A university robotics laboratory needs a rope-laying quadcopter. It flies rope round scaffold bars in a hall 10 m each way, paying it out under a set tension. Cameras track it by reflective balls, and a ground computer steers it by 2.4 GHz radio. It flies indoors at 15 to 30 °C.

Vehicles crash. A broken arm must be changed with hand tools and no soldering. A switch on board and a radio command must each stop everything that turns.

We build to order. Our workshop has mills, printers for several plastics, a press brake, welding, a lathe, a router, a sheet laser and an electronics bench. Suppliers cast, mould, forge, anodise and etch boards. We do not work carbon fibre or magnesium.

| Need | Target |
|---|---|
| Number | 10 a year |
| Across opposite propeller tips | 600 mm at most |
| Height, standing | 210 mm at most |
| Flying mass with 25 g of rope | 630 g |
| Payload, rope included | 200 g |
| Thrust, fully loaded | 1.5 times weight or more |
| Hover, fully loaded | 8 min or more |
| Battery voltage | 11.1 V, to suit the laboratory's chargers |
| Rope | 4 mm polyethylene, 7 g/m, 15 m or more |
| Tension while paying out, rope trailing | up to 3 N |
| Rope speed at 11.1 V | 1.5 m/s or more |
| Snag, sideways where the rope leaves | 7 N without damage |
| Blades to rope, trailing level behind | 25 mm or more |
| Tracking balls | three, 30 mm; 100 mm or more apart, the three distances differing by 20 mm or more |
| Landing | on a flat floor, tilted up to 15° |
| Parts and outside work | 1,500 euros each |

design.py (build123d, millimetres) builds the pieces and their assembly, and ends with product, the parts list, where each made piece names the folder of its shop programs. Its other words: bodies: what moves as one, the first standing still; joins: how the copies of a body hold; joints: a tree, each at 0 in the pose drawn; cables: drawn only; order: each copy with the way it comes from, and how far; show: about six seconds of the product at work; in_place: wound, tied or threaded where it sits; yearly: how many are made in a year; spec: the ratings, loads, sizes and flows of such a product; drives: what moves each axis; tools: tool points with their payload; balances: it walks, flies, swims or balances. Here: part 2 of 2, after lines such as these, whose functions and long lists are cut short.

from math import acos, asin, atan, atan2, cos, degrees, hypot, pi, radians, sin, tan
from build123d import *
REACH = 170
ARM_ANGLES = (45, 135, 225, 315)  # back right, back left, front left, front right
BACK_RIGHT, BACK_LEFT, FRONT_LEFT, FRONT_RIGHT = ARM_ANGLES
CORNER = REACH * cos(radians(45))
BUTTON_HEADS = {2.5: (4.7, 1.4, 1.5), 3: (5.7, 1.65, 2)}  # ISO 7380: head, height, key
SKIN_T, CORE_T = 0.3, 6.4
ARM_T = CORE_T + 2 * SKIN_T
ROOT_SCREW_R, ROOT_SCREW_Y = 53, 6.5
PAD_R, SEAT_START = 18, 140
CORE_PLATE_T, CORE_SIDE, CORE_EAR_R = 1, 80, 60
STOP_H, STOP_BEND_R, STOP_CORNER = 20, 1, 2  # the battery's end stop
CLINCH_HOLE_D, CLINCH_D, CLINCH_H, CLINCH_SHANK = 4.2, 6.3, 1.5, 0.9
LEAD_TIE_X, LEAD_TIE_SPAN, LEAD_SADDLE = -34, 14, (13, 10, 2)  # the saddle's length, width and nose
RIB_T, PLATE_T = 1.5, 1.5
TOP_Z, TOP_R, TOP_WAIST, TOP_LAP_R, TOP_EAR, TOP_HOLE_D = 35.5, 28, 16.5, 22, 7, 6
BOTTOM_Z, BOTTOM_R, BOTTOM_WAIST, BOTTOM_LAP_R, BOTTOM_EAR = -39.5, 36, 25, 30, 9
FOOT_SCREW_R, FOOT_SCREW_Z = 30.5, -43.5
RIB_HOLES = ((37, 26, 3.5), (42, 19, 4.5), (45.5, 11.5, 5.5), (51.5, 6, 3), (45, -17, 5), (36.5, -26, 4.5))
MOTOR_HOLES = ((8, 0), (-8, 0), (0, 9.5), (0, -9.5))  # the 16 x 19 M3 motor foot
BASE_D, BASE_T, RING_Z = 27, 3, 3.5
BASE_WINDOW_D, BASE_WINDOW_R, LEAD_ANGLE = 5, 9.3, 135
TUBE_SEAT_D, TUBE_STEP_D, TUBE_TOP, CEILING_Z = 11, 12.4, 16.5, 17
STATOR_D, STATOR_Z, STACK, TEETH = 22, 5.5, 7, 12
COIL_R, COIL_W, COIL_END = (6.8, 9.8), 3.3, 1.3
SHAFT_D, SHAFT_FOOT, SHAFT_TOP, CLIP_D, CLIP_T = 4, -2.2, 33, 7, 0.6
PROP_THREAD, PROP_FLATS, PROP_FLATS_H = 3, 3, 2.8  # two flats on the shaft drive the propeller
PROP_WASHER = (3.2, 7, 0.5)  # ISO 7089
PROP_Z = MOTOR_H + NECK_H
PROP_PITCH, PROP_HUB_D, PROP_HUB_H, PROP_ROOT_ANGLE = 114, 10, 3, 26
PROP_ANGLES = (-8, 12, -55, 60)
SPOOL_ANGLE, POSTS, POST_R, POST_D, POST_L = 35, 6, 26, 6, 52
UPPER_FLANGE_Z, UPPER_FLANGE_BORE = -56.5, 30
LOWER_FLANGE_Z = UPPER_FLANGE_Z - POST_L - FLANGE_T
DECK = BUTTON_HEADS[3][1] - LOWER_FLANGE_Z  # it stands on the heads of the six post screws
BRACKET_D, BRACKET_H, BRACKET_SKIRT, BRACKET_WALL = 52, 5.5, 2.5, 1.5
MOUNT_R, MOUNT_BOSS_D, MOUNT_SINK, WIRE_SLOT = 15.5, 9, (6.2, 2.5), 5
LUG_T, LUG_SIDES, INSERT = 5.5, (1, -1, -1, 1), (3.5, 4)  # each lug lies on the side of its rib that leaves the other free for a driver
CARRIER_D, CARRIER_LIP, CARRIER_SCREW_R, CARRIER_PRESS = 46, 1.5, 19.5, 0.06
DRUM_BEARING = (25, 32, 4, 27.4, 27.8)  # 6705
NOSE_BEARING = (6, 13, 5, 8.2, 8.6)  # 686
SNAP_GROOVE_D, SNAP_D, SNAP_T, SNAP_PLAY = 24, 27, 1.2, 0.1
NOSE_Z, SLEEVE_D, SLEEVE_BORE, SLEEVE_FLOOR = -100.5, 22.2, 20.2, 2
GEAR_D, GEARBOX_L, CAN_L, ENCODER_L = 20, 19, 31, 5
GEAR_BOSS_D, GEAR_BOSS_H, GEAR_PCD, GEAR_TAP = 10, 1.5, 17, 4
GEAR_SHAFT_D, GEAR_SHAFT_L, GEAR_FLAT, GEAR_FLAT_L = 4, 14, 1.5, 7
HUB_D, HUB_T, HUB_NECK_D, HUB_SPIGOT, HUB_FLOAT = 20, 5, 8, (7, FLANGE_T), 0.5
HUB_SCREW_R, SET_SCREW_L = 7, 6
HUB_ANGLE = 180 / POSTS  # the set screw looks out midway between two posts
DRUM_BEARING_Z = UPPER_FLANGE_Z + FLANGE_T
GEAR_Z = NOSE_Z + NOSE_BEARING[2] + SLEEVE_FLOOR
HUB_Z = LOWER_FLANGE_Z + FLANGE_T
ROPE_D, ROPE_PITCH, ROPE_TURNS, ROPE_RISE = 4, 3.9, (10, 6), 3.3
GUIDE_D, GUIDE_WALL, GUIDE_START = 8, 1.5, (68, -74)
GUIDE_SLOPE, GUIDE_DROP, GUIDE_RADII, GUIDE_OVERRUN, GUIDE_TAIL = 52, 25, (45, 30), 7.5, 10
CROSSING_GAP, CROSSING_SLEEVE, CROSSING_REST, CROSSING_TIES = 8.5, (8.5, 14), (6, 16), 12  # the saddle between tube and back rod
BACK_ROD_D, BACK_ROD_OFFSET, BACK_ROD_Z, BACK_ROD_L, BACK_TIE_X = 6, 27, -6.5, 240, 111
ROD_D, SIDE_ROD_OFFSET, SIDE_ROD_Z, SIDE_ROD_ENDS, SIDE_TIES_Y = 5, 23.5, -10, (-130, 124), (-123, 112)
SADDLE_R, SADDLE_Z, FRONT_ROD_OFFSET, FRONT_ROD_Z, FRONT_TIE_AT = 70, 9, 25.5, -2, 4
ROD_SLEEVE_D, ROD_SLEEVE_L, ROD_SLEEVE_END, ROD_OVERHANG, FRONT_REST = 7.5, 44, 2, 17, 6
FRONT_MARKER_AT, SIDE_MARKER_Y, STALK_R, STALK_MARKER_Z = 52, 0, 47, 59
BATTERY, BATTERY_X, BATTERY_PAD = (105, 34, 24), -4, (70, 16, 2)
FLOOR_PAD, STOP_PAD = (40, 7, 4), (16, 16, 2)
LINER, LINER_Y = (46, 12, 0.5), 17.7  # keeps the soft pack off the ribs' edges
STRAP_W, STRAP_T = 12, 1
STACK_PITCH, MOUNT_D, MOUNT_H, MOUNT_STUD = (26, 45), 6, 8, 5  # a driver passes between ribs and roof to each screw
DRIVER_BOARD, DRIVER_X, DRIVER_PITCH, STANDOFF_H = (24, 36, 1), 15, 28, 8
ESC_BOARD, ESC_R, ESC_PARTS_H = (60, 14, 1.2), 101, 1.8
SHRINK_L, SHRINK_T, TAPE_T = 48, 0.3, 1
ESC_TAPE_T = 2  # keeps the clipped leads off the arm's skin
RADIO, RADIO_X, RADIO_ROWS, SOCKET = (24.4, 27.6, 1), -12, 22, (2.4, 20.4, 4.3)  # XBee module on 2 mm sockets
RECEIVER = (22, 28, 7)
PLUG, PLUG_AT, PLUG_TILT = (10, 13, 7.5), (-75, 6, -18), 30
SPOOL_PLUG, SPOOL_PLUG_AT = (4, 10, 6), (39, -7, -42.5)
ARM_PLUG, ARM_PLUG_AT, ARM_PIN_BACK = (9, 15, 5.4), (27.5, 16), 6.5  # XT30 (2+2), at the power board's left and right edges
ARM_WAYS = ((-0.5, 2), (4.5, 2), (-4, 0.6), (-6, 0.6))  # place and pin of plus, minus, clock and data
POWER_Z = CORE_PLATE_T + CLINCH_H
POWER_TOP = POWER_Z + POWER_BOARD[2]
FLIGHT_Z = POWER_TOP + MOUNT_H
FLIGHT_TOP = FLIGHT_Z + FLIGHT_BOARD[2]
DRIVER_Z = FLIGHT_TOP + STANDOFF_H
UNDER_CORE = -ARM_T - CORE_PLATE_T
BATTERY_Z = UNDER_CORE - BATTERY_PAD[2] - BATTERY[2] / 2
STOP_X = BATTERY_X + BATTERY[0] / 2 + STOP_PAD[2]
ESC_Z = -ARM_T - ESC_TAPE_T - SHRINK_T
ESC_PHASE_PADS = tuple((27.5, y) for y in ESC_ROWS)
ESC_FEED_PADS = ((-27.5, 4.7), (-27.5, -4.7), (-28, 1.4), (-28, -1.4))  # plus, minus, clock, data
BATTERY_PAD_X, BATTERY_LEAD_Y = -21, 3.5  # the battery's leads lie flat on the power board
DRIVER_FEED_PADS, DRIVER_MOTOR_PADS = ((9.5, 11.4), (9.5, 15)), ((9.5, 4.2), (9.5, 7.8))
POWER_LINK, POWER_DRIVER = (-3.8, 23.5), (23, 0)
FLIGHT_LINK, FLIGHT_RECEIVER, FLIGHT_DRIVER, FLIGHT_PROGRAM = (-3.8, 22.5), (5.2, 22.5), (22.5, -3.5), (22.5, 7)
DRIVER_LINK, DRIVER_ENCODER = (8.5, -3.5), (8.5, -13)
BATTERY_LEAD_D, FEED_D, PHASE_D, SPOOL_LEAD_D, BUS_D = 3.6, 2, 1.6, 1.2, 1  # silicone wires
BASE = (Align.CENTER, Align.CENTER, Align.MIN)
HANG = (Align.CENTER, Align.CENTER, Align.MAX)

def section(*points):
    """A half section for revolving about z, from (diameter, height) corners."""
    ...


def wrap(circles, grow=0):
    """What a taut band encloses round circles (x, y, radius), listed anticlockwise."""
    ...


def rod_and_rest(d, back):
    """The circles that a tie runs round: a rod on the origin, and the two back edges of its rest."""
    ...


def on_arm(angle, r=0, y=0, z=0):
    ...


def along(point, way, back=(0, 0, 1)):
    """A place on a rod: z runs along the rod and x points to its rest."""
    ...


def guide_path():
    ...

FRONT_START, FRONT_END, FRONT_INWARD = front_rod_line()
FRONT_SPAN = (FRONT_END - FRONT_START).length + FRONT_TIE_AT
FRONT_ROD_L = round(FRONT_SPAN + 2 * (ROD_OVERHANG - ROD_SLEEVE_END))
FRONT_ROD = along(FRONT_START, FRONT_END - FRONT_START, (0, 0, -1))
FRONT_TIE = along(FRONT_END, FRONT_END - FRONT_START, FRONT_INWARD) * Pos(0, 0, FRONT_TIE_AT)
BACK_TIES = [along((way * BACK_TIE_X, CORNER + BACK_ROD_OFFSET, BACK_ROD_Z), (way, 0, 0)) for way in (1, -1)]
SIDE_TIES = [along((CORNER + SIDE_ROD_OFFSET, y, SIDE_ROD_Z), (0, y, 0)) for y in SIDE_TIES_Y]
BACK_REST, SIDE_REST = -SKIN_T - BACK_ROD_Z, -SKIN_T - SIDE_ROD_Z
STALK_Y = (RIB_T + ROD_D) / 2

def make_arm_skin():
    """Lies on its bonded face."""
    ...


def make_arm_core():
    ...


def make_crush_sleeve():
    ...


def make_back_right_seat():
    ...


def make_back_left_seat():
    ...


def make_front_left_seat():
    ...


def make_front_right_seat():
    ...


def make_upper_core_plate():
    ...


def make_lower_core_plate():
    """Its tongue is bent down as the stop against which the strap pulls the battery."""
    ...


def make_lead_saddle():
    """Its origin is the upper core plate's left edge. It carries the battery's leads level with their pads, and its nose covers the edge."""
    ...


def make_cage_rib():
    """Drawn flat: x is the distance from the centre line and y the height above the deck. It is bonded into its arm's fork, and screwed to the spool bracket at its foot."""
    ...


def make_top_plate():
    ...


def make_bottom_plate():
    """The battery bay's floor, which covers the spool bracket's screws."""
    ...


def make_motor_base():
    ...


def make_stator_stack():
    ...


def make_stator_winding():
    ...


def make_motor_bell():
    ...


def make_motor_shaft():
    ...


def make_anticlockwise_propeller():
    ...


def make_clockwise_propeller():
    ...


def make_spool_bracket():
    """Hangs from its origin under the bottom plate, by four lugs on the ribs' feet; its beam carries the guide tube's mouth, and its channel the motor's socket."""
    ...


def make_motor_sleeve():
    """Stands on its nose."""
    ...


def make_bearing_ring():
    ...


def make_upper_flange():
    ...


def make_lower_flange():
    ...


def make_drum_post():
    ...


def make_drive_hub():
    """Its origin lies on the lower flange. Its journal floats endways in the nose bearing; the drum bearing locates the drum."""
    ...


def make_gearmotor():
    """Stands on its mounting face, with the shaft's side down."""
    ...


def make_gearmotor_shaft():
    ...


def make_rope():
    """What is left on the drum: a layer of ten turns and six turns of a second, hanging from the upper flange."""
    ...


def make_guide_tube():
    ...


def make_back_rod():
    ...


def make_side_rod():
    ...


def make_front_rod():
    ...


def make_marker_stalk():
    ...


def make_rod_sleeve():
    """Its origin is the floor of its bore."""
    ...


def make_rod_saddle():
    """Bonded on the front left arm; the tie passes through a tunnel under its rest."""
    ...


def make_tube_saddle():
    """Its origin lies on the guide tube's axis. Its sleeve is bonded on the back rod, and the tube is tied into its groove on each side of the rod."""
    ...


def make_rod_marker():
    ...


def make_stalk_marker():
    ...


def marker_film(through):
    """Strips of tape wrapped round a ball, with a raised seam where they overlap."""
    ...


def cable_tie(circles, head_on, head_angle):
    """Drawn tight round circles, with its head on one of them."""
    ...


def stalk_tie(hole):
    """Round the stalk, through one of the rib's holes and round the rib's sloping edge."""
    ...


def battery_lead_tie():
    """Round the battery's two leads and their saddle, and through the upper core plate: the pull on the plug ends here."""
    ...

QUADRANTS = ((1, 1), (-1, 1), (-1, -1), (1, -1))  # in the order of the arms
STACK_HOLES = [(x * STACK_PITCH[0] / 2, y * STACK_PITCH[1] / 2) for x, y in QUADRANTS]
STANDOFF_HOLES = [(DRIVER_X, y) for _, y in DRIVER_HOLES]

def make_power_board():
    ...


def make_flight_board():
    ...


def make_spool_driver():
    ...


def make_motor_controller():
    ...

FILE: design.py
def make_shrink_sleeve():
    with BuildPart() as sleeve:
        with BuildSketch(Plane.YZ) as room:
            Rectangle(ESC_BOARD[1], ESC_BOARD[2] + ESC_PARTS_H, align=(Align.CENTER, Align.MIN))
            fillet(room.vertices().group_by(Axis.Y)[-1], 1)
            inside = room.sketch_local
            offset(amount=SHRINK_T)
            add(inside, mode=Mode.SUBTRACT)
        extrude(amount=SHRINK_L / 2, both=True)
    return sleeve.part


def pad(length, width, thick):
    with BuildPart() as strip:
        with BuildSketch():
            RectangleRounded(length, width, 2)
        extrude(amount=thick)
    return strip.part


def make_controller_tape():
    return pad(SHRINK_L - 4, ESC_BOARD[1] - 2, ESC_TAPE_T)


def make_receiver_tape():
    return pad(RECEIVER[0] - 2, RECEIVER[1] - 4, TAPE_T)


def make_battery_pad():
    return pad(*BATTERY_PAD)


def make_floor_pad():
    return pad(*FLOOR_PAD)


def make_stop_pad():
    return pad(*STOP_PAD)


def make_bay_liner():
    return pad(*LINER)


def make_battery():
    with BuildPart() as pack:
        Box(*BATTERY)
        fillet(pack.edges(), 2)
    return pack.part


def make_battery_strap():
    """Round the battery's left end, over the lower core plate's bridge and round the stop, so that the pack can slide neither way."""
    x, z, under = BATTERY[0] / 2 - 2, BATTERY[2] / 2 - 2, UNDER_CORE - BATTERY_Z
    stop, bend = STOP_X - BATTERY_X, STOP_BEND_R + CORE_PLATE_T
    band = [(-x, -z, 2), (x, -z, 2), (stop + CORE_PLATE_T, under - STOP_H, 0), (stop - STOP_BEND_R, under - STOP_BEND_R, bend),
            (-CORE_SIDE / 2 - BATTERY_X, under + CORE_PLATE_T, 0), (-x, z, 2)]
    with BuildPart() as strap:
        with BuildSketch(Plane.XZ):
            add(wrap(band, STRAP_T))
            add(wrap(band), mode=Mode.SUBTRACT)
        extrude(amount=STRAP_W / 2, both=True)
    return strap.part


def make_rubber_mount():
    with BuildPart() as mount:
        revolve(section((0, -MOUNT_STUD), (3, -MOUNT_STUD), (3, 0), (MOUNT_D, 0), (MOUNT_D, 1.5), (MOUNT_D - 1, MOUNT_H / 2), (MOUNT_D, MOUNT_H - 1.5),
                        (MOUNT_D, MOUNT_H), (3, MOUNT_H), (3, MOUNT_H - 3.5), (0, MOUNT_H - 3.5)), Axis.Z)
    return mount.part


def make_standoff():
    with BuildPart() as standoff:
        with BuildSketch():
            RegularPolygon(5.5 / 2, 6, major_radius=False)
            Circle(3 / 2, mode=Mode.SUBTRACT)
        extrude(amount=STANDOFF_H)
    return standoff.part


def make_radio_socket():
    with BuildPart() as socket:
        Box(*SOCKET, align=BASE)
        with Locations((0, 0, SOCKET[2])):
            with GridLocations(0, 2, 1, 10):
                Box(0.47, 0.5, 3.2, align=HANG, mode=Mode.SUBTRACT)
    return socket.part


def make_data_radio():
    w, l, t = RADIO
    with BuildPart() as radio:
        with GridLocations(RADIO_ROWS, 0, 2, 1):
            Box(2, 20, 1.5, align=BASE)
            with GridLocations(0, 2, 1, 10):
                Box(0.5, 0.5, 3, align=HANG)
        with BuildSketch(Plane.XY.offset(1.5)) as plan:
            with Locations((0, 2.5)):
                Rectangle(w, l)
            chamfer(plan.vertices().group_by(Axis.Y)[-1], 6)
        extrude(amount=t)
        with Locations((0, -1, 1.5 + t)):
            Box(17, 17, 2, align=BASE)
    return radio.part


def make_receiver():
    with BuildPart() as receiver:
        Box(*RECEIVER, align=HANG)
        fillet(receiver.edges().filter_by(Axis.Z), 2)
        chamfer(receiver.faces().sort_by(Axis.Z)[0].edges(), 1)
        with Locations((0, RECEIVER[1] / 2, -RECEIVER[2] / 2)):
            Box(6, 6, 3, mode=Mode.SUBTRACT)  # socket
        with BuildSketch(Plane.XZ.offset(RECEIVER[1] / 2)):  # service port
            with Locations((0, -RECEIVER[2] / 2)):
                Trapezoid(9, 3, 70)
        extrude(amount=-5, mode=Mode.SUBTRACT)
    return receiver.part


def connector(size, male):
    """One half of a keyed pair that meets on the origin: the plug lies toward +x, the socket toward -x."""
    length, width, height = size
    with BuildPart() as half:
        with Locations(((length if male else -length) / 2, 0)):
            Box(*size)
        fillet(half.edges().filter_by(Axis.X), 1)
        for y, blade in ((width / 4, (0.3 * width, 1)), (-width / 4, (1, 0.5 * height))):
            with Locations((0, y)):
                Box(0.6 * length, *blade, align=(Align.MAX, Align.CENTER, Align.CENTER), mode=Mode.ADD if male else Mode.SUBTRACT)
    return half.part


def arm_connector(male):
    """The same for an arm: two power and two signal ways, in a shell that is keyed by its bevelled side."""
    length, width, height = ARM_PLUG
    with BuildPart() as half:
        with BuildSketch(Plane.YZ) as shell:
            Rectangle(width, height)
            chamfer(shell.vertices().group_by(Axis.X)[-1], 1.2)
        extrude(amount=length if male else -length)
        with BuildSketch(Plane.YZ):
            for y, d in ARM_WAYS:
                with Locations((y, 0)):
                    Circle(d / 2)
        extrude(amount=-0.6 * length, mode=Mode.ADD if male else Mode.SUBTRACT)
    return half.part


# ---------------------------------------------------------------- standard parts

def bearing_ring(size, outer):
    bore, outside, width, rim, shield = size
    with BuildPart() as ring:
        if outer:
            lip = outside - 0.3 * (outside - bore)
            revolve(section((lip, 0), (outside, 0), (outside, width), (lip, width), (lip, width - 0.3), (shield, width - 0.3), (shield, 0.3), (lip, 0.3)), Axis.Z)
        else:
            Cylinder(rim / 2, width, align=BASE)
            Hole(bore / 2)
    return ring.part


def washer(bore, outside, thick, gap=0):
    with BuildPart() as ring:
        with BuildSketch():
            Circle(outside / 2)
            Circle(bore / 2, mode=Mode.SUBTRACT)
            if gap:
                Rectangle(outside, gap, align=(Align.MIN, Align.CENTER), mode=Mode.SUBTRACT)
        extrude(amount=thick)
    return ring.part


def hex_socket(key, z, depth):
    with BuildSketch(Plane.XY.offset(z - depth)) as socket:
        RegularPolygon(key / 2, 6, major_radius=False)
    return socket.sketch


def button_screw(d, length):
    head, height, key = BUTTON_HEADS[d]
    with BuildPart() as screw:
        with BuildSketch(Plane.XZ):
            with BuildLine():
                Polyline((0.42 * head * 0.6 + 0.1, height), (0, height), (0, -length), (d / 2 - 0.3, -length), (d / 2, 0.3 - length), (d / 2, 0), (head / 2, 0), (head / 2, 0.25))
                RadiusArc((head / 2, 0.25), (0.42 * head * 0.6 + 0.1, height), -0.55 * head)
            make_face()
        revolve(axis=Axis.Z)
        extrude(hex_socket(key, height, 1), amount=1, mode=Mode.SUBTRACT)
    return screw.part


def m2_cap_screw(length):
    with BuildPart() as screw:
        Cylinder(3.8 / 2, 2, align=BASE)
        Cylinder(2 / 2, length, align=HANG)
        extrude(hex_socket(1.5, 2, 1), amount=1, mode=Mode.SUBTRACT)
    return screw.part


def make_set_screw():
    with BuildPart() as screw:
        Cylinder(3 / 2, SET_SCREW_L, align=HANG)
        chamfer(screw.edges().group_by(Axis.Z)[0], 0.35)
        extrude(hex_socket(1.5, 0, 1.5), amount=1.5, mode=Mode.SUBTRACT)
    return screw.part


def make_propeller_nut():
    with BuildPart() as nut:
        extrude(hex_socket(5.5, 0, 0), amount=2.4)
        with Locations((0, 0, 2.4)):
            Cone(5.2 / 2, 4.4 / 2, 1.6, align=BASE)
        Hole(PROP_THREAD / 2)
    return nut.part


def make_foot_insert():
    with BuildPart() as insert:
        Cylinder(INSERT[0] / 2, INSERT[1], align=HANG)
        Hole(2.5 / 2)
    return insert.part


def clinch_nut(d):
    with BuildPart() as nut:
        Cylinder(CLINCH_D / 2, CLINCH_H, align=BASE)
        Cylinder(CLINCH_HOLE_D / 2, CLINCH_SHANK, align=HANG)
        Hole(d / 2)
    return nut.part


# ---------------------------------------------------------------- assembly

deck = Pos(0, 0, DECK)
flip = Rot(180, 0, 0)
arms = [deck * on_arm(angle) for angle in ARM_ANGLES]
motors = [arm * Pos(REACH, 0) for arm in arms]
rotors = [motor * Rot(0, 0, spin - angle) for motor, spin, angle in zip(motors, PROP_ANGLES, ARM_ANGLES)]
roots = [arm * Pos(ROOT_SCREW_R, y) for arm in arms for y in (ROOT_SCREW_Y, -ROOT_SCREW_Y)]
controllers = [arm * Pos(ESC_R, 0, ESC_Z) * flip for arm in arms]
stack = [deck * Pos(*hole) for hole in STACK_HOLES]
standoffs = [deck * Pos(*hole) for hole in STANDOFF_HOLES]
drum = deck * Rot(0, 0, SPOOL_ANGLE)
posts = [drum * on_arm(k * 360 / POSTS, POST_R) for k in range(POSTS)]
front_rod = deck * FRONT_ROD * Pos(0, 0, (FRONT_SPAN - FRONT_ROD_L) / 2)
stalk = deck * on_arm(BACK_LEFT, STALK_R, STALK_Y)
guide = deck * Pos(0, *GUIDE_START)
hub = drum * Rot(0, 0, HUB_ANGLE)
feet = [arm * Pos(FOOT_SCREW_R, 0, FOOT_SCREW_Z) * Rot(90 * side, 0, 0) for arm, side in zip(arms, LUG_SIDES)]
arm_plugs = [deck * Pos(x * ARM_PLUG_AT[0], y * ARM_PLUG_AT[1], POWER_TOP + ARM_PLUG[2] / 2) * Rot(0, 0, 90 - 90 * x) for x, y in QUADRANTS]
bay_sides = [deck * Rot(0, 0, angle) * Pos(0, LINER_Y, BOTTOM_Z + PLATE_T) for angle in (0, 180)]
battery_plug = deck * Pos(*PLUG_AT) * Rot(0, -PLUG_TILT, 0)
rod_markers = [deck * FRONT_ROD * Pos(0, 0, FRONT_MARKER_AT), deck * along((CORNER + SIDE_ROD_OFFSET, SIDE_MARKER_Y, SIDE_ROD_Z), (0, 1, 0))]
crossing = deck * Pos(0, CORNER + BACK_ROD_OFFSET, BACK_ROD_Z) * Rot(GUIDE_SLOPE, 0, 0) * along((0, 0, -CROSSING_GAP), (0, 1, 0))

if __name__ == "__main__":
    skin, core, crush, rib = make_arm_skin(), make_arm_core(), make_crush_sleeve(), make_cage_rib()
    base, stator, winding, bell, shaft = make_motor_base(), make_stator_stack(), make_stator_winding(), make_motor_bell(), make_motor_shaft()
    left_prop, right_prop, prop_washer, nut = make_anticlockwise_propeller(), make_clockwise_propeller(), washer(*PROP_WASHER), make_propeller_nut()
    controller, shrink, tape, post, floor_pad = make_motor_controller(), make_shrink_sleeve(), make_controller_tape(), make_drum_post(), make_floor_pad()
    mount, standoff, socket, rod_sleeve, rod_marker = make_rubber_mount(), make_standoff(), make_radio_socket(), make_rod_sleeve(), make_rod_marker()
    arm_socket, arm_plug, rod_film = arm_connector(False), arm_connector(True), marker_film(True)
    core_nut, stack_nut, insert, liner = clinch_nut(2.5), clinch_nut(3), make_foot_insert(), make_bay_liner()
    m3x4, m3x6, m3x10, post_screw, ring_screw = button_screw(3, 4), button_screw(3, 6), button_screw(3, 10), button_screw(3, 8), m2_cap_screw(6)
    core_screw, hub_screw, foot_screw, gear_screw = button_screw(2.5, 12), button_screw(2.5, 6), button_screw(2.5, 6), m2_cap_screw(10)
    back_tie, tube_tie = cable_tie(rod_and_rest(BACK_ROD_D, BACK_REST), 0, 180), cable_tie(rod_and_rest(GUIDE_D, CROSSING_REST[0]), 0, 180)
    assembly = Compound(children=[
        deck * Pos(0, 0, UNDER_CORE) * make_lower_core_plate(),  # Lower core plate-1
        deck * make_upper_core_plate(),  # Upper core plate-1
        *[root * Pos(0, 0, UNDER_CORE) * flip * core_nut for root in roots],  # Core nut
        *[root * Pos(0, 0, CORE_PLATE_T) * core_screw for root in roots],  # Core screw
        *[arm * Pos(0, RIB_T / 2) * Rot(90, 0, 0) * rib for arm in arms],  # Cage rib
        deck * Pos(0, 0, TOP_Z) * make_top_plate(),  # Top plate-1
        deck * Pos(0, 0, BOTTOM_Z) * make_bottom_plate(),  # Bottom plate-1
        *[arm * side * skin for arm in arms for side in (Pos(0, 0, SKIN_T - ARM_T) * flip, Pos(0, 0, -SKIN_T))],  # Arm skin
        *[arm * Pos(0, 0, SKIN_T - ARM_T) * core for arm in arms],  # Arm core
        *[root * Pos(0, 0, -ARM_T) * crush for root in roots],  # Crush sleeve
        motors[0] * make_back_right_seat(),  # Back right seat-1
        motors[1] * make_back_left_seat(),  # Back left seat-1
        motors[2] * make_front_left_seat(),  # Front left seat-1
        motors[3] * make_front_right_seat(),  # Front right seat-1
        *[motor * base for motor in motors],  # Motor base
        *[motor * Pos(x, y, -ARM_T) * flip * m3x10 for motor in motors for x, y in MOTOR_HOLES],  # Motor screw
        *[motor * Pos(0, 0, STATOR_Z) * stator for motor in motors],  # Stator stack
        *[motor * Pos(0, 0, STATOR_Z) * winding for motor in motors],  # Stator winding
        *[rotor * bell for rotor in rotors],  # Motor bell
        *[rotor * shaft for rotor in rotors],  # Motor shaft
        *[rotor * Pos(0, 0, PROP_Z) * left_prop for rotor in rotors[0::2]],  # Anticlockwise propeller
        *[rotor * Pos(0, 0, PROP_Z) * right_prop for rotor in rotors[1::2]],  # Clockwise propeller
        *[rotor * Pos(0, 0, PROP_Z + PROP_HUB_H) * prop_washer for rotor in rotors],  # Propeller washer
        *[rotor * Pos(0, 0, PROP_Z + PROP_HUB_H + PROP_WASHER[2]) * nut for rotor in rotors],  # Propeller nut
        *[place * controller for place in controllers],  # Motor controller
        *[place * shrink for place in controllers],  # Shrink sleeve
        *[arm * Pos(ESC_R, 0, -ARM_T - ESC_TAPE_T) * tape for arm in arms],  # Controller tape
        *[place * Pos(0, 0, CORE_PLATE_T) * stack_nut for place in stack],  # Stack nut
        deck * Pos(0, 0, POWER_Z) * make_power_board(),  # Power board-1
        *[place * arm_socket for place in arm_plugs],  # Arm socket
        *[place * arm_plug for place in arm_plugs],  # Arm plug
        deck * Pos(-CORE_SIDE / 2, 0) * make_lead_saddle(),  # Lead saddle-1
        *[place * Pos(0, 0, POWER_TOP) * mount for place in stack],  # Rubber mount
        deck * Pos(0, 0, FLIGHT_Z) * make_flight_board(),  # Flight board-1
        *[place * Pos(0, 0, FLIGHT_TOP) * m3x4 for place in stack],  # Board screw
        *[place * Pos(0, 0, FLIGHT_Z) * flip * m3x4 for place in standoffs],  # Board screw
        *[place * Pos(0, 0, DRIVER_Z + DRIVER_BOARD[2]) * m3x4 for place in standoffs],  # Board screw
        *[place * Pos(0, 0, FLIGHT_TOP) * standoff for place in standoffs],  # Standoff
        deck * Pos(DRIVER_X, 0, DRIVER_Z) * make_spool_driver(),  # Spool driver-1
        *[deck * Pos(RADIO_X + x * RADIO_ROWS / 2, 0, FLIGHT_TOP) * socket for x in (-1, 1)],  # Radio socket
        deck * Pos(RADIO_X, 0, FLIGHT_TOP + SOCKET[2]) * make_data_radio(),  # Data radio-1
        deck * Pos(0, 0, TOP_Z - TAPE_T) * make_receiver_tape(),  # Receiver tape-1
        deck * Pos(0, 0, TOP_Z - TAPE_T) * make_receiver(),  # Receiver-1
        deck * Pos(0, 0, UNDER_CORE - BATTERY_PAD[2]) * make_battery_pad(),  # Battery pad-1
        *[side * Pos(0, -FLOOR_PAD[1] / 2) * floor_pad for side in bay_sides],  # Floor pad
        *[side * Pos(0, 0, LINER[1] / 2) * Rot(-90, 0, 0) * liner for side in bay_sides],  # Bay liner
        deck * Pos(STOP_X, 0, UNDER_CORE - STOP_H + 1 + STOP_PAD[0] / 2) * Rot(0, -90, 0) * make_stop_pad(),  # Stop pad-1
        deck * Pos(BATTERY_X, 0, BATTERY_Z) * make_battery(),  # Battery-1
        deck * Pos(BATTERY_X, 0, BATTERY_Z) * make_battery_strap(),  # Battery strap-1
        battery_plug * connector(PLUG, False),  # Battery socket-1
        battery_plug * connector(PLUG, True),  # Battery plug-1
        deck * Pos(0, 0, BOTTOM_Z) * make_spool_bracket(),  # Spool bracket-1
        *[foot * Pos(0, 0, -RIB_T / 2) * insert for foot in feet],  # Foot insert
        *[foot * Pos(0, 0, RIB_T / 2) * foot_screw for foot in feet],  # Foot screw
        *[deck * on_arm(angle, MOUNT_R, z=BOTTOM_Z - MOUNT_SINK[1]) * m3x6 for angle in ARM_ANGLES],  # Bracket screw
        deck * Pos(0, 0, NOSE_Z) * make_motor_sleeve(),  # Motor sleeve-1
        deck * Pos(0, 0, GEAR_Z) * make_gearmotor(),  # Gearmotor-1
        hub * Pos(0, 0, GEAR_Z) * make_gearmotor_shaft(),  # Gearmotor shaft-1
        *[deck * Pos(0, y * GEAR_PCD / 2, NOSE_Z) * flip * gear_screw for y in (1, -1)],  # Gearmotor screw
        deck * Pos(0, 0, NOSE_Z) * bearing_ring(NOSE_BEARING, True),  # Nose bearing outer-1
        drum * Pos(0, 0, NOSE_Z) * bearing_ring(NOSE_BEARING, False),  # Nose bearing inner-1
        drum * Pos(0, 0, DRUM_BEARING_Z) * bearing_ring(DRUM_BEARING, True),  # Drum bearing outer-1
        deck * Pos(0, 0, DRUM_BEARING_Z) * bearing_ring(DRUM_BEARING, False),  # Drum bearing inner-1
        deck * Pos(0, 0, DRUM_BEARING_Z - SNAP_T) * washer(SNAP_GROOVE_D, SNAP_D, SNAP_T, 4),  # Snap ring-1
        drum * Pos(0, 0, DRUM_BEARING_Z) * make_bearing_ring(),  # Bearing ring-1
        drum * Pos(0, 0, UPPER_FLANGE_Z) * make_upper_flange(),  # Upper flange-1
        *[drum * on_arm(30 + k * 120, CARRIER_SCREW_R, z=UPPER_FLANGE_Z) * flip * ring_screw for k in range(3)],  # Ring screw
        *[place * Pos(0, 0, UPPER_FLANGE_Z - POST_L) * post for place in posts],  # Drum post
        *[place * Pos(0, 0, DRUM_BEARING_Z) * post_screw for place in posts],  # Post screw
        *[place * Pos(0, 0, LOWER_FLANGE_Z) * flip * post_screw for place in posts],  # Post screw
        drum * Pos(0, 0, LOWER_FLANGE_Z) * make_lower_flange(),  # Lower flange-1
        hub * Pos(0, 0, HUB_Z) * make_drive_hub(),  # Drive hub-1
        *[hub * on_arm(k * 120, HUB_SCREW_R, z=LOWER_FLANGE_Z) * flip * hub_screw for k in range(3)],  # Hub screw
        hub * Pos(-GEAR_FLAT - SET_SCREW_L, 0, HUB_Z + HUB_T / 2) * Rot(0, -90, 0) * make_set_screw(),  # Set screw-1
        drum * Pos(0, 0, UPPER_FLANGE_Z) * make_rope(),  # Rope-1
        deck * Pos(*SPOOL_PLUG_AT) * connector(SPOOL_PLUG, False),  # Spool socket-1
        deck * Pos(*SPOOL_PLUG_AT) * connector(SPOOL_PLUG, True),  # Spool plug-1
        guide * make_guide_tube(),  # Guide tube-1
        crossing * make_tube_saddle(),  # Tube saddle-1
        deck * along((-BACK_ROD_L / 2, CORNER + BACK_ROD_OFFSET, BACK_ROD_Z), (1, 0, 0)) * make_back_rod(),  # Back rod-1
        deck * along((CORNER + SIDE_ROD_OFFSET, SIDE_ROD_ENDS[0], SIDE_ROD_Z), (0, 1, 0)) * make_side_rod(),  # Side rod-1
        front_rod * make_front_rod(),  # Front rod-1
        *[front_rod * end * rod_sleeve for end in (Pos(), Pos(0, 0, FRONT_ROD_L) * flip)],  # Rod sleeve
        arms[2] * Pos(SADDLE_R, 0) * make_rod_saddle(),  # Rod saddle-1
        *[place * rod_marker for place in rod_markers],  # Rod marker
        *[place * rod_film for place in rod_markers],  # Rod marker film
        stalk * Pos(0, 0, CORE_PLATE_T) * make_marker_stalk(),  # Marker stalk-1
        stalk * Pos(0, 0, STALK_MARKER_Z) * make_stalk_marker(),  # Stalk marker-1
        stalk * Pos(0, 0, STALK_MARKER_Z) * marker_film(False),  # Stalk marker film-1
        *[deck * place * back_tie for place in BACK_TIES],  # Back rod tie
        deck * SIDE_TIES[0] * cable_tie(rod_and_rest(ROD_D, SIDE_REST), 1, 0),  # Side rod front tie-1
        deck * SIDE_TIES[1] * cable_tie(rod_and_rest(ROD_D, SIDE_REST), 0, 235),  # Side rod back tie-1
        deck * FRONT_ROD * cable_tie(rod_and_rest(ROD_SLEEVE_D, FRONT_REST), 0, 110),  # Saddle tie-1
        deck * FRONT_TIE * cable_tie(rod_and_rest(ROD_SLEEVE_D, FRONT_REST), 0, 250),  # Front rod tie-1
        arms[1] * Pos(0, 0, RIB_HOLES[1][1]) * stalk_tie(RIB_HOLES[1]),  # Upper stalk tie-1
        arms[1] * Pos(0, 0, RIB_HOLES[2][1]) * stalk_tie(RIB_HOLES[2]),  # Lower stalk tie-1
        *[crossing * Pos(0, 0, z * CROSSING_TIES / 2) * tube_tie for z in (1, -1)],  # Tube tie
        deck * along((LEAD_TIE_X, 0, 0), (1, 0, 0), (0, 1, 0)) * battery_lead_tie(),  # Lead tie-1
    ])


# ---------------------------------------------------------------- product

def xyz(place, *point):
    return [round(v, 2) for v in (place * Pos(*point)).position]


def outward(angle):
    return [round(cos(radians(angle)), 4), round(sin(radians(angle)), 4), 0]


def copies(name, count, group=0):
    """The copies of a piece that belong to one arm or rotor, or the first so many."""
    return [f"{name}-{group * count + k + 1}" for k in range(count)]


def made(folder, material, finish, **more):
    return {"folder": folder, "material": material, "finish": finish, **more}


def bought(name, material, finish, grams, **more):
    return {"bought": name, "material": material, "finish": finish, "grams": grams, **more}


def thread(d, pitch, start, end, male=False):
    return {"male": male, "d": d, "pitch": pitch, "from": list(start), "to": list(end)}


def put(what, way=None, travel=30):
    step = {"put": [what] if isinstance(what, str) else what}
    return {**step, "from": way, "travel": travel} if way else step


def cable(d, finish, points, first, last):
    """A cable on the frame through points, leaving along first and arriving along last."""
    ways = [first, *(list((Vector(b) - Vector(a)).normalized()) for a, b in zip(points, points[2:])), last]
    return {"d": d, "finish": finish, "through": [["frame", list(p), [round(v, 3) for v in way]] for p, way in zip(points, ways)]}


UP, DOWN = [0, 0, 1], [0, 0, -1]
CARBON, NYLON, ANODISED = "#1d1e20 plastic", "#222222 plastic", "black anodised"
ROTORS = ("back right rotor", "back left rotor", "front left rotor", "front right rotor")
SEATS = ("Back right seat-1", "Back left seat-1", "Front left seat-1", "Front right seat-1")
PROPELLERS = ("Anticlockwise propeller-1", "Clockwise propeller-1", "Anticlockwise propeller-2", "Clockwise propeller-2")
OUTRUNNER = "brushless outrunner motor 2207, 1000 KV, 80 W, shaft 4 with two flats and M3"
GEARMOTOR, ARM_CONNECTOR = "planetary gear motor 20 mm, 12 V 10 W, 15:1, 600 rpm, 0.15 N m at 1.2 A, with encoder", "keyed plug pair XT30 (2+2), 15 A"
BATTERY_PLUG, SPOOL_CONNECTOR, THIN_BEARING = "T plug pair, 50 A", "keyed plug pair, 6 ways, 3 A", "ball bearing 6705, 25 x 32 x 4"
BLACK_TIE = bought("cable tie 2.5 x 100, nylon, 80 N", "pa66", "black plastic", 0.15, flexible=True)
WHITE_TIE = {**BLACK_TIE, "finish": "white plastic"}
FILM = bought("retro-reflective glass-bead tape, self-adhesive, 0.2 thick", "glass beads on film", "#8c8a8c plastic", 0.6, flexible=True)


def arm_joins(k):
    n, (lower, upper) = k + 1, copies("Arm skin", 2, k)
    return [
        *[[skin, filler, "glue"] for skin in (lower, upper) for filler in (f"Arm core-{n}", SEATS[k])],
        *[[sleeve, f"Arm core-{n}", "glue"] for sleeve in copies("Crush sleeve", 2, k)],
        *[[nut, "Lower core plate-1", "press"] for nut in copies("Core nut", 2, k)],
        [f"Arm core-{n}", SEATS[k], "glue"],
        [f"Cage rib-{n}", f"Arm core-{n}", "glue"],
        [f"Foot insert-{n}", "Spool bracket-1", "press"],
        [f"Arm socket-{n}", "Power board-1", "solder"],
        [f"Controller tape-{n}", lower, "glue"],
        [f"Controller tape-{n}", f"Shrink sleeve-{n}", "glue"],
        [f"Shrink sleeve-{n}", f"Motor controller-{n}", "glue"],
    ]

def arm_steps(k):
    """An arm is a unit with its rib, motor, controller and plug; its seven wires are soldered before the controller is taped on."""
    n, (lower, upper) = k + 1, copies("Arm skin", 2, k)
    return [
        {"group": f"controller {n}", "steps": [put(f"Motor controller-{n}"), put(f"Shrink sleeve-{n}", outward(ARM_ANGLES[k]), 60)]},
        {"group": f"arm {n}", "steps": [
            put(lower), put(f"Arm core-{n}", UP), put(SEATS[k], UP), put(upper, UP), put(copies("Crush sleeve", 2, k), DOWN),
            put(f"Cage rib-{n}", outward(ARM_ANGLES[k] + 180)),
            put([f"{part}-{n}" for part in ("Motor base", "Stator stack", "Stator winding", "Motor bell", "Motor shaft")], UP),
            put(copies("Motor screw", 4, k), DOWN), put(f"Controller tape-{n}", DOWN), put(f"@controller {n}", DOWN)]},
        put(f"@arm {n}", outward(ARM_ANGLES[k]), 50),
    ]


def arm_cables(k):
    """Three phases from the winding round the seat to the controller; supply and bus from the arm's plug round the core's edge."""
    lead, pad_z, runs = motors[k] * Rot(0, 0, LEAD_ANGLE), ESC_BOARD[2], []
    for side, (x, y) in zip((-PHASE_D, 0, PHASE_D), ESC_PHASE_PADS):
        points = [xyz(lead, COIL_R[1] - 1, side, STATOR_Z - COIL_END), xyz(lead, BASE_D / 2 - 1, side, 1.6), xyz(lead, PAD_R + 2, side, 1.4),
                  xyz(lead, PAD_R + 6.5, side, -4.5), xyz(controllers[k], x + 18, y / 2 - 9, 2.5), xyz(controllers[k], x + 4, y - 1, 4), xyz(controllers[k], x, y, pad_z)]
        runs.append(cable(PHASE_D, "black rubber", points, DOWN, UP))
    wires, (right, back) = ((FEED_D, "red rubber"), (FEED_D, "black rubber"), (BUS_D, "white rubber"), (BUS_D, "white rubber")), QUADRANTS[k]
    for (d, finish), (y, _), (u, v) in zip(wires, ARM_WAYS, ESC_FEED_PADS):
        out, hand = 0.4 * y * right * back, right * back
        points = [xyz(arm_plugs[k], ARM_PLUG[0], y, 0), xyz(arm_plugs[k], 17, y + 1.5 * hand, -2.5), xyz(arm_plugs[k], 22 - out, y / 2 + 6 * hand, -11.5),
                  xyz(arm_plugs[k], 23 - out, 13 * hand, -21), xyz(controllers[k], u - 5, v + 5 * hand, pad_z + 7.5), xyz(controllers[k], u, v, pad_z)]
        runs.append(cable(d, finish, points, [right, 0, 0], UP))
    return runs


def body_cables():
    at = lambda *point: xyz(deck, *point)
    driver, left, right = DRIVER_Z + DRIVER_BOARD[2], [-1, 0, 0], [1, 0, 0]
    (sx, sy, sz), end, lying = SPOOL_PLUG_AT, BATTERY_X - BATTERY[0] / 2, POWER_TOP + BATTERY_LEAD_D / 2
    slant, runs = [cos(radians(PLUG_TILT)), 0, sin(radians(PLUG_TILT))], []
    for side, finish, (a, b) in zip((1, -1), ("red rubber", "black rubber"), DRIVER_FEED_PADS):
        lane, y, feed = side * PLUG[1] / 4, side * BATTERY_LEAD_Y, POWER_DRIVER[1] - 0.75 * side
        runs += [
            cable(BATTERY_LEAD_D, finish, [at(end, -11 + 2 * side, BATTERY_Z - 6), at(end - 13, -14 + side, BATTERY_Z - 7 - 2 * side), at(end - 30, -17, BATTERY_Z - 8 - 2 * side),
                                           xyz(battery_plug, -PLUG[0] - 11 - side, lane - 9 - 2 * side, -1), xyz(battery_plug, -PLUG[0], lane, 0)], left, slant),
            cable(BATTERY_LEAD_D, finish, [xyz(battery_plug, PLUG[0], lane, 0), at(end - 1.5, y + 3, -4), at(end + 5, y + 0.5, lying - 2), at(-CORE_SIDE / 2 - 2, y, lying),
                                           at(LEAD_TIE_X, y, lying), at(BATTERY_PAD_X + 3, y, lying)], slant, right),
            cable(SPOOL_LEAD_D, finish, [at(POWER_DRIVER[0] + 3, feed, POWER_TOP + 1), at(34, feed + 1, POWER_TOP + 4), at(37, (feed + b) / 2, driver - 5),
                                         at(DRIVER_X + a + 6, b - 1, driver + 5), at(DRIVER_X + a, b, driver)], right, DOWN)]
    (lx, ly), (fx, fy), (rx, ry), (dx, dy), (cx, cy) = POWER_LINK, FLIGHT_LINK, FLIGHT_RECEIVER, FLIGHT_DRIVER, DRIVER_LINK
    back, front, receiver_z, encoder_z = [0, 1, 0], [0, -1, 0], TOP_Z - TAPE_T - RECEIVER[2] / 2, BOTTOM_Z - (BRACKET_H - BRACKET_WALL) / 2
    runs += [  # the two links between the boards are flat: six ways from the power board, seven to the spool driver
        cable(1, "black rubber", [at(lx, ly + 3, POWER_TOP + 1.5), at(lx, ly + 8, FLIGHT_Z - 2), at(fx, fy + 3, FLIGHT_TOP + 1.5)], back, front),
        cable(1, "black rubber", [at(dx + 3, dy, FLIGHT_TOP + 1.5), at(dx + 8.5, dy, DRIVER_Z - 2), at(DRIVER_X + cx + 3, cy, driver + 1.5)], right, left),
        cable(1.6, "black rubber", [at(rx, ry + 3, FLIGHT_TOP + 1.5), at(rx - 1, ry + 10, FLIGHT_TOP + 9), at(1, ry + 2, receiver_z - 1), at(0, RECEIVER[1] / 2 - 3, receiver_z)], back, front),
        cable(0.8, "black rubber", [at(-RECEIVER[0] / 2, 0, receiver_z), at(-17, -2, receiver_z - 2), at(-15, -14, receiver_z - 5)], left, front)]  # aerial
    starts = [*([at(DRIVER_X + x, y, driver), at(DRIVER_X + x + 6, y, driver + 5)] for x, y in DRIVER_MOTOR_PADS),
              [at(DRIVER_X + DRIVER_ENCODER[0] + 3, DRIVER_ENCODER[1], driver + 1.5), at(36, DRIVER_ENCODER[1] + 3, driver)]]
    wires = ((SPOOL_LEAD_D, "red rubber", UP), (SPOOL_LEAD_D, "black rubber", UP), (1.6, "black rubber", right))  # the motor's two leads and the encoder's four cores
    for lane, (d, finish, way), start in zip((0.1, 1.4, -1.4), wires, starts):
        runs += [
            cable(d, finish, [*start, at(STOP_X - 3, lane - 1, 13), at(STOP_X + 4, lane - 3, -6), at(STOP_X + 4.5, lane + sy + 1, -28),
                              at(STOP_X + 2, lane + sy, sz + 4), at(sx + SPOOL_PLUG[0], sy + lane, sz)], way, left),
            cable(d, finish, [at(sx - SPOOL_PLUG[0], sy + lane, sz), at(BRACKET_D / 2 - 1, sy + lane, encoder_z), at(MOUNT_R + 1, lane - 3, encoder_z),
                              at(GEAR_D / 2 - 1, lane, encoder_z)], left, left)]
    path, pack = guide_path(), POST_R + (POST_D + ROPE_D) / 2 + ROPE_RISE
    inside = [xyz(guide, *(path @ (k / 14))) for k in range(15)]
    x, y, z = inside[-1]
    runs.append(cable(ROPE_D, "black rubber", [at(-pack * 0.8, pack * 0.6, GUIDE_START[1]), at(-5, GUIDE_START[0] - 12, GUIDE_START[1]), *inside,  # the rope's running end
                                               [x + 8, y + 8, z - 3], [x + 84, y + 6, z - 6]], [0.6, 0.8, 0], right))
    return runs


product = {
    "name": "Rope-laying research quadcopter",
    "yearly": 10,
    "balances": True,
    "pieces": {
        "Lower core plate": made("lower_core_plate", "aluminium 5052-H32", ANODISED),
        "Upper core plate": made("upper_core_plate", "aluminium 5052-H32", ANODISED),
        "Cage rib": made("cage_rib", "aluminium 7075-T6", ANODISED),
        "Top plate": made("top_plate", "phenolic laminate", CARBON),
        "Bottom plate": made("bottom_plate", "phenolic laminate", CARBON),
        "Arm skin": made("arm_skin", "aluminium 7075-T6", ANODISED),
        "Arm core": made("arm_core", "cedar", "black paint"),
        "Crush sleeve": made("crush_sleeve", "aluminium 6061-T6", "aluminium"),
        "Back right seat": made("back_right_seat", "PA12", NYLON),
        "Back left seat": made("back_left_seat", "PA12", NYLON),
        "Front left seat": made("front_left_seat", "PA12", NYLON),
        "Front right seat": made("front_right_seat", "PA12", NYLON),
        "Spool bracket": made("spool_bracket", "PA12", NYLON),
        "Motor sleeve": made("motor_sleeve", "aluminium 6061-T6", ANODISED),
        "Bearing ring": made("bearing_ring", "acetal (POM)", "black plastic"),
        "Upper flange": made("upper_flange", "PA6", "#dcdce0 plastic"),
        "Lower flange": made("lower_flange", "PA6", "#dcdce0 plastic"),
        "Drum post": made("drum_post", "acetal (POM)", "black plastic"),
        "Drive hub": made("drive_hub", "aluminium 6061-T6", ANODISED),
        "Guide tube": made("guide_tube", "PA6", "#e6e8ea plastic"),
        "Back rod": made("back_rod", "aluminium 7075-T6", ANODISED),
        "Side rod": made("side_rod", "aluminium 7075-T6", ANODISED),
        "Front rod": made("front_rod", "aluminium 7075-T6", ANODISED),
        "Marker stalk": made("marker_stalk", "aluminium 7075-T6", ANODISED),
        "Rod sleeve": made("rod_sleeve", "PA6", NYLON),
        "Rod saddle": made("rod_saddle", "PA12", NYLON),
        "Tube saddle": made("tube_saddle", "PA12", NYLON),
        "Lead saddle": made("lead_saddle", "PA12", NYLON),
        "Rod marker": made("rod_marker", "PA12", NYLON),
        "Stalk marker": made("stalk_marker", "PA12", NYLON),
        "Power board": made("power_board", "FR4", "black plastic"),
        "Flight board": made("flight_board", "FR4", "black plastic"),
        "Spool driver": made("spool_driver", "FR4", "black plastic"),
        "Motor controller": made("motor_controller", "FR4", "black plastic"),
        "Controller tape": made("controller_tape", "foam", "black foam"),
        "Receiver tape": made("receiver_tape", "foam", "white foam"),
        "Battery pad": made("battery_pad", "foam", "black foam"),
        "Floor pad": made("floor_pad", "foam", "black foam"),
        "Stop pad": made("stop_pad", "foam", "black foam"),
        "Bay liner": made("bay_liner", "PC", "black plastic"),
        "Motor base": bought(OUTRUNNER, "aluminium 7075", ANODISED, 4.6, threads=[thread(3, 0.5, (x, y, 0), (x, y, BASE_T)) for x, y in MOTOR_HOLES]),
        "Stator stack": bought(OUTRUNNER, "electrical steel", "steel", 7.5),
        "Stator winding": bought(OUTRUNNER, "copper", "copper", 4.5),
        "Motor bell": bought(OUTRUNNER, "aluminium and steel", ANODISED, 13.2),
        "Motor shaft": bought(OUTRUNNER, "stainless steel", "stainless steel", 3.2, threads=[thread(3, 0.5, (0, 0, PROP_Z + PROP_FLATS_H), (0, 0, SHAFT_TOP), True)]),
        "Anticlockwise propeller": bought("propeller 8 x 4.5, anticlockwise, flexible nylon, bore 4 with two flats", "nylon", "#3a3a3c plastic", 4.5),
        "Clockwise propeller": bought("propeller 8 x 4.5, clockwise, flexible nylon, bore 4 with two flats", "nylon", "#3a3a3c plastic", 4.5),
        "Propeller washer": {"bought": "ISO7089 M3", "finish": "blackened steel"},
        "Propeller nut": {"bought": "ISO10511 M3"},
        "Motor screw": {"bought": "ISO7380 M3x10"},
        "Core screw": {"bought": "ISO7380 M2.5x12", "finish": "blackened steel"},
        "Core nut": {"bought": "CLINCH M2.5"},
        "Stack nut": {"bought": "CLINCH M3"},
        "Board screw": {"bought": "ISO7380 M3x4", "finish": "blackened steel"},
        "Bracket screw": {"bought": "ISO7380 M3x6", "finish": "blackened steel"},
        "Foot screw": {"bought": "ISO7380 M2.5x6", "finish": "blackened steel"},
        "Foot insert": {"bought": "INSERT M2.5x4"},
        "Gearmotor screw": {"bought": "ISO4762 M2x10"},
        "Hub screw": {"bought": "ISO7380 M2.5x6"},
        "Set screw": {"bought": "ISO4026 M3x6"},
        "Ring screw": {"bought": "ISO4762 M2x6"},
        "Post screw": bought("nylon button head screw M3 x 8", "nylon", "#dcdce0 plastic", 0.1, threads=[thread(3, 0.5, (0, 0, 0), (0, 0, -8), True)]),
        "Rubber mount": bought("rubber board mount M3, 6 x 8, stud and tapped hole", "rubber on steel", "black rubber", 0.7,
                               threads=[thread(3, 0.5, (0, 0, 0), (0, 0, -MOUNT_STUD), True), thread(3, 0.5, (0, 0, MOUNT_H), (0, 0, MOUNT_H - 3.5))]),
        "Standoff": bought("aluminium hexagon standoff M3 x 8, tapped through", "aluminium", "black anodised", 0.4, threads=[thread(3, 0.5, (0, 0, 0), (0, 0, STANDOFF_H))]),
        "Shrink sleeve": bought("heat-shrink sleeve 12 mm", "polyolefin", "#77797b plastic", 0.5, flexible=True),
        "Radio socket": bought("XBee socket strip, 10 ways at 2 mm", "pa66 and brass", "black plastic", 0.3),
        "Data radio": bought("two-way radio module 2.4 GHz, 3.3 V 0.2 W, XBee pattern", "FR4", "#161b26 plastic", 3),
        "Receiver": bought("command receiver 2.4 GHz, 5 V 0.15 W", "ABS", "black plastic", 3.5),
        "Battery": bought("lithium-polymer flight pack, 3 cells, 11.1 V, 2100 mAh, 25 C", "lithium polymer", "#2f3020 plastic", 150),
        "Battery strap": bought("hook-and-loop strap 12 x 330", "nylon webbing", "grey fabric", 2, flexible=True),
        "Battery socket": bought(BATTERY_PLUG, "nylon and brass", "#a3242a plastic", 2),
        "Battery plug": bought(BATTERY_PLUG, "nylon and brass", "#a3242a plastic", 2),
        "Arm socket": bought(ARM_CONNECTOR, "nylon and brass", "black plastic", 1.3),
        "Arm plug": bought(ARM_CONNECTOR, "nylon and brass", "black plastic", 1.3),
        "Spool socket": bought(SPOOL_CONNECTOR, "nylon and brass", "black plastic", 0.5),
        "Spool plug": bought(SPOOL_CONNECTOR, "nylon and brass", "black plastic", 0.5),
        "Gearmotor": bought(GEARMOTOR, "steel", "blackened steel", 62, threads=[thread(2, 0.4, (0, y * GEAR_PCD / 2, 0), (0, y * GEAR_PCD / 2, GEAR_TAP)) for y in (1, -1)]),
        "Gearmotor shaft": bought(GEARMOTOR, "steel", "steel", 2),
        "Nose bearing outer": {"bought": "BEARING 686"},
        "Nose bearing inner": {"bought": "BEARING 686"},
        "Drum bearing outer": bought(THIN_BEARING, "bearing steel", "steel", 4),
        "Drum bearing inner": bought(THIN_BEARING, "bearing steel", "steel", 3),
        "Snap ring": bought("snap ring for a 25 mm shaft, 1.2 thick", "spring steel", "blackened steel", 1.1, flexible=True),
        "Rope": bought("polyethylene (UHMWPE) rope 4 mm, 7 g/m, 3.5 m", "rope", "#18181a fabric", 25, flexible=True),
        "Rod marker film": FILM,
        "Stalk marker film": FILM,
        "Back rod tie": BLACK_TIE,
        "Side rod front tie": BLACK_TIE,
        "Side rod back tie": BLACK_TIE,
        "Saddle tie": BLACK_TIE,
        "Front rod tie": BLACK_TIE,
        "Tube tie": BLACK_TIE,
        "Lead tie": BLACK_TIE,
        "Upper stalk tie": WHITE_TIE,
        "Lower stalk tie": WHITE_TIE,
    },
    "bodies": {
        "frame": ["Lower core plate-1"],
        **{name: [*(f"{piece}-{k + 1}" for piece in ("Motor bell", "Motor shaft", "Propeller washer", "Propeller nut")), PROPELLERS[k]] for k, name in enumerate(ROTORS)},
        "spool": ["Gearmotor shaft-1", "Drive hub-1", "Set screw-1", "Nose bearing inner-1", "Drum bearing outer-1", "Bearing ring-1", "Upper flange-1", "Lower flange-1", "Rope-1",
                  *copies("Drum post", POSTS), *copies("Post screw", 2 * POSTS), *copies("Ring screw", 3), *copies("Hub screw", 3)],
    },
    "joints": [
        *[{"name": name, "type": "hinge", "on": "frame", "moves": name, "at": xyz(motor, 0, 0, TUBE_TOP / 2), "axis": UP} for name, motor in zip(ROTORS, motors)],
        {"name": "spool", "type": "hinge", "on": "frame", "moves": "spool", "at": xyz(deck, 0, 0, NOSE_Z), "axis": UP},
    ],
    "drives": [
        *[{"joint": name, "by": [f"Stator stack-{k + 1}", f"Motor bell-{k + 1}"], "rated": 0.065, "peak": 0.08, "speed": 48000} for k, name in enumerate(ROTORS)],
        {"joint": "spool", "by": ["Gearmotor-1", "Gearmotor shaft-1"], "rated": 0.15, "peak": 0.25, "speed": 3300},
    ],
    "tools": [{"on": "Lower flange-1", "at": xyz(deck, 0, 0, UPPER_FLANGE_Z - POST_L / 2), "payload_kg": 0.2}],
    "joins": [  # the steel screws that go into metal are also set in medium thread locker, which isn't listed
        *[join for k in range(4) for join in arm_joins(k)],
        *[[nut, "Upper core plate-1", "press"] for nut in copies("Stack nut", 4)],
        *[[socket, "Flight board-1", "solder"] for socket in copies("Radio socket", 2)],
        *[["Data radio-1", socket, "press"] for socket in copies("Radio socket", 2)],  # plugged in, held by the sockets' contacts
        ["Receiver tape-1", "Top plate-1", "glue"], ["Receiver-1", "Receiver tape-1", "glue"],
        *[[foam, "Lower core plate-1", "glue"] for foam in ("Battery pad-1", "Stop pad-1")],
        ["Lead tie-1", "Upper core plate-1", "tie"], ["Spool socket-1", "Spool bracket-1", "glue"],
        *[[strip, "Bottom plate-1", "glue"] for strip in copies("Floor pad", 2)],
        *[[wall, strip, "glue"] for wall, strip in zip(copies("Bay liner", 2), copies("Floor pad", 2))],
        ["Lead saddle-1", "Upper core plate-1", "glue"], ["Tube saddle-1", "Back rod-1", "glue"],
        *[[f"{ball} film-{n}", f"{ball}-{n}", "glue"] for ball, n in (("Rod marker", 1), ("Rod marker", 2), ("Stalk marker", 1))],
        ["Battery strap-1", "Battery-1", "tie"], ["Battery strap-1", "Lower core plate-1", "tie"],  # closed by its hooks and loops
        ["Nose bearing outer-1", "Motor sleeve-1", "glue"], ["Drum bearing outer-1", "Bearing ring-1", "press"], ["Snap ring-1", "Motor sleeve-1", "snap"],
        ["Rope-1", "Drum post-1", "linked"], ["Guide tube-1", "Spool bracket-1", "glue"], ["Rod saddle-1", "Arm skin-6", "glue"],
        *[[piece, "Front rod-1", "glue"] for piece in ("Rod sleeve-1", "Rod sleeve-2", "Rod marker-1")],
        ["Rod marker-2", "Side rod-1", "glue"], ["Stalk marker-1", "Marker stalk-1", "glue"],
        *[[tie, piece, "tie"] for tie, *pair in (
            ("Back rod tie-1", "Back rod-1", SEATS[0]), ("Back rod tie-2", "Back rod-1", SEATS[1]), ("Side rod back tie-1", "Side rod-1", SEATS[0]),
            ("Side rod front tie-1", "Side rod-1", SEATS[3]), ("Saddle tie-1", "Rod sleeve-1", "Rod saddle-1"), ("Front rod tie-1", "Rod sleeve-2", SEATS[3]),
            ("Upper stalk tie-1", "Marker stalk-1", "Cage rib-2"), ("Lower stalk tie-1", "Marker stalk-1", "Cage rib-2"),
            ("Tube tie-1", "Guide tube-1", "Tube saddle-1"), ("Tube tie-2", "Guide tube-1", "Tube saddle-1"))
          for piece in pair],
    ],
    # Rails
    #   11.1 V, 39 A peak: battery (52 A), T plug (the isolator), 2.5 mm2 leads, two 25 A fuses side by side on the power board
    #   11.1 V for the drives: from there through three transistors, on only while the arming switch is closed and the flight board holds its ARM line high
    #   5 V, 0.5 A: 1 A fuse, diode, hold-up capacitors and step-down converter on the power board, always on and in regulation down to 6 V; link cable, flight board and receiver
    #   3.3 V, 0.3 A: regulator on the flight board, for processor, gyros and data radio; another on the spool driver, for current amplifier and encoder
    # Loads
    #   each rotor motor, 7.3 A rated and 8.9 A peak: 12 A fuse, keyed plug, red and black supply wires and two white bus wires to the controller under its arm, three phase leads
    #   spool motor, 1.2 A rated and 2 A peak, and its encoder: 3 A fuse and plug on the power board; gate driver, bridge and two-way shunt on the spool driver;
    #     two leads and a four-core cable through a plug beside the bracket. In flight the shunt and the encoder hold the rope at 3 N or less
    #   gyros and accelerometers: on the flight board; receiver: three-core cable; data radio: in its sockets
    #   stop: the arming switch at the power board's front edge, a kill command or a reset of the processor cuts all five drives; a low battery only warns and lands. There is no brake
    "cables": [*[run for k in range(4) for run in arm_cables(k)], *body_cables()],
    "order": [
        put("Lower core plate-1"), put(copies("Core nut", 8), DOWN), put("Stop pad-1", [-1, 0, 0], 110), put("Battery pad-1", DOWN),
        {"group": "power unit", "steps": [put("Power board-1"), put(copies("Arm socket", 4), UP)]},
        {"group": "flight unit", "steps": [
            put("Flight board-1"), put(copies("Radio socket", 2), UP), put(copies("Standoff", 2), UP), put(["Board screw-5", "Board screw-6"], DOWN),
            put("Data radio-1", UP), put("Spool driver-1", UP), put(["Board screw-7", "Board screw-8"], UP)]},
        {"group": "upper core", "steps": [
            put("Upper core plate-1"), put(copies("Stack nut", 4), UP), put("Lead saddle-1", UP), put("@power unit", UP), put(copies("Rubber mount", 4), UP)]},
        {"group": "roof", "steps": [put("Top plate-1"), put("Receiver tape-1", DOWN), put("Receiver-1", DOWN)]},
        {"group": "floor", "steps": [put("Bottom plate-1"), put(copies("Floor pad", 2), UP), put(copies("Bay liner", 2), UP)]},
        *arm_steps(0), put("@upper core", outward(FRONT_LEFT), 50), put(copies("Core screw", 2), UP),  # the first arm's screws make the core rigid
        put("@roof", outward(FRONT_LEFT), 40), put("@floor", outward(FRONT_LEFT), 40),
        *[step for k in (1, 2, 3) for step in (*arm_steps(k), put(copies("Core screw", 2, k), UP))],
        put("@flight unit", [1, 0, 0], 80), *[{"put": [f"Board screw-{k + 1}"], "path": [[0, 0, 10], [0, 50 * y, 0]]} for k, (_, y) in enumerate(QUADRANTS)],
        *[put(f"Arm plug-{k + 1}", [x, 0, 0], 15) for k, (x, _) in enumerate(QUADRANTS)],
        {"group": "upper bearing", "steps": [put("Bearing ring-1"), put(["Drum bearing outer-1", "Drum bearing inner-1"], DOWN)]},
        {"group": "drum", "steps": [put("Upper flange-1"), put(copies("Drum post", POSTS), DOWN), put(copies("Post screw", POSTS), UP)]},
        {"group": "drum end", "steps": [put("Drive hub-1"), put("Lower flange-1", DOWN), put(copies("Hub screw", 3), DOWN)]},
        {"group": "bracket", "steps": [
            put("Spool bracket-1"), *[put(f"Foot insert-{k + 1}", outward(ARM_ANGLES[k] - 90 * LUG_SIDES[k])) for k in range(4)], put("Spool socket-1", UP)]},
        {"group": "spool unit", "steps": [
            put("Motor sleeve-1"), put(["Gearmotor-1", "Gearmotor shaft-1"], UP, 80), put(copies("Gearmotor screw", 2), DOWN),
            put(["Nose bearing outer-1", "Nose bearing inner-1"], DOWN), put("@upper bearing", DOWN, 70), put("Snap ring-1", DOWN, 70),
            put("@drum", DOWN, 70), put(copies("Ring screw", 3), DOWN), put("@drum end", DOWN), put(copies("Post screw", POSTS, 1), DOWN),
            put("Set screw-1", outward(SPOOL_ANGLE + HUB_ANGLE + 180), 60), put("@bracket", UP), put(copies("Bracket screw", 4), UP)]},
        put("@spool unit", DOWN), *[put(f"Foot screw-{k + 1}", outward(ARM_ANGLES[k] - 90 * LUG_SIDES[k]), 80) for k in range(4)],
        {"group": "back rod", "steps": [put("Back rod-1"), put("Tube saddle-1", [1, 0, 0], 140)]},
        put("@back rod", DOWN), put("Guide tube-1", [0, 1, 0], 20), put("Rod saddle-1", UP),
        {"group": "side rod", "steps": [put("Side rod-1"), put("Rod marker-2", [0, 1, 0], 150)]},
        put("@side rod", DOWN),
        {"group": "front rod", "steps": [
            put("Front rod-1"), put("Rod marker-1", list((FRONT_START - FRONT_END).normalized()), 100),
            put("Rod sleeve-1", list((FRONT_START - FRONT_END).normalized()), 50), put("Rod sleeve-2", list((FRONT_END - FRONT_START).normalized()), 50)]},
        put("@front rod", list((Vector(UP) - FRONT_INWARD.normalized()).normalized())),
        put("Marker stalk-1", UP, 50),
        {"put": ["Back rod tie-1", "Back rod tie-2", "Side rod back tie-1", "Side rod front tie-1", "Saddle tie-1", "Front rod tie-1", "Tube tie-1", "Tube tie-2",
                 "Upper stalk tie-1", "Lower stalk tie-1", "Lead tie-1"], "in_place": "tied"},
        put("Stalk marker-1", UP),
        {"put": [*copies("Rod marker film", 2), "Stalk marker film-1"], "in_place": "wound"},
        put("Spool plug-1", [1, 0, 0], 12),
        put("Battery-1", [-1, 0, 0], 120), {"put": ["Battery strap-1"], "in_place": "threaded"},
        {"put": ["Rope-1"], "in_place": "wound"},
        put(list(PROPELLERS), UP), put(copies("Propeller washer", 4), UP), put(copies("Propeller nut", 4), UP),
        put(["Battery socket-1", "Battery plug-1"], [-1, 0, 0]),
    ],
    "show": [
        {"move": {name: turns * 360 * (-1) ** k for k, name in enumerate(ROTORS)} | {"spool": spool}, "seconds": seconds, "steady": True}
        for turns, spool, seconds in ((2, 0, 1.5), (10, -720, 3), (14, -540, 1.5))
    ],
    "spec": {
        "grams": 630,
        "size": [None, None, 186],
        "volts": 11.1,
        "loads": [
            {"on": "Motor base-1", "newtons": 3.8, "way": UP, "at": xyz(motors[0], 0, 0, TUBE_TOP)},
            {"on": "Guide tube-1", "newtons": 7, "way": [1, 0, 0], "at": xyz(guide, *(guide_path() @ 1))}],
    },
}
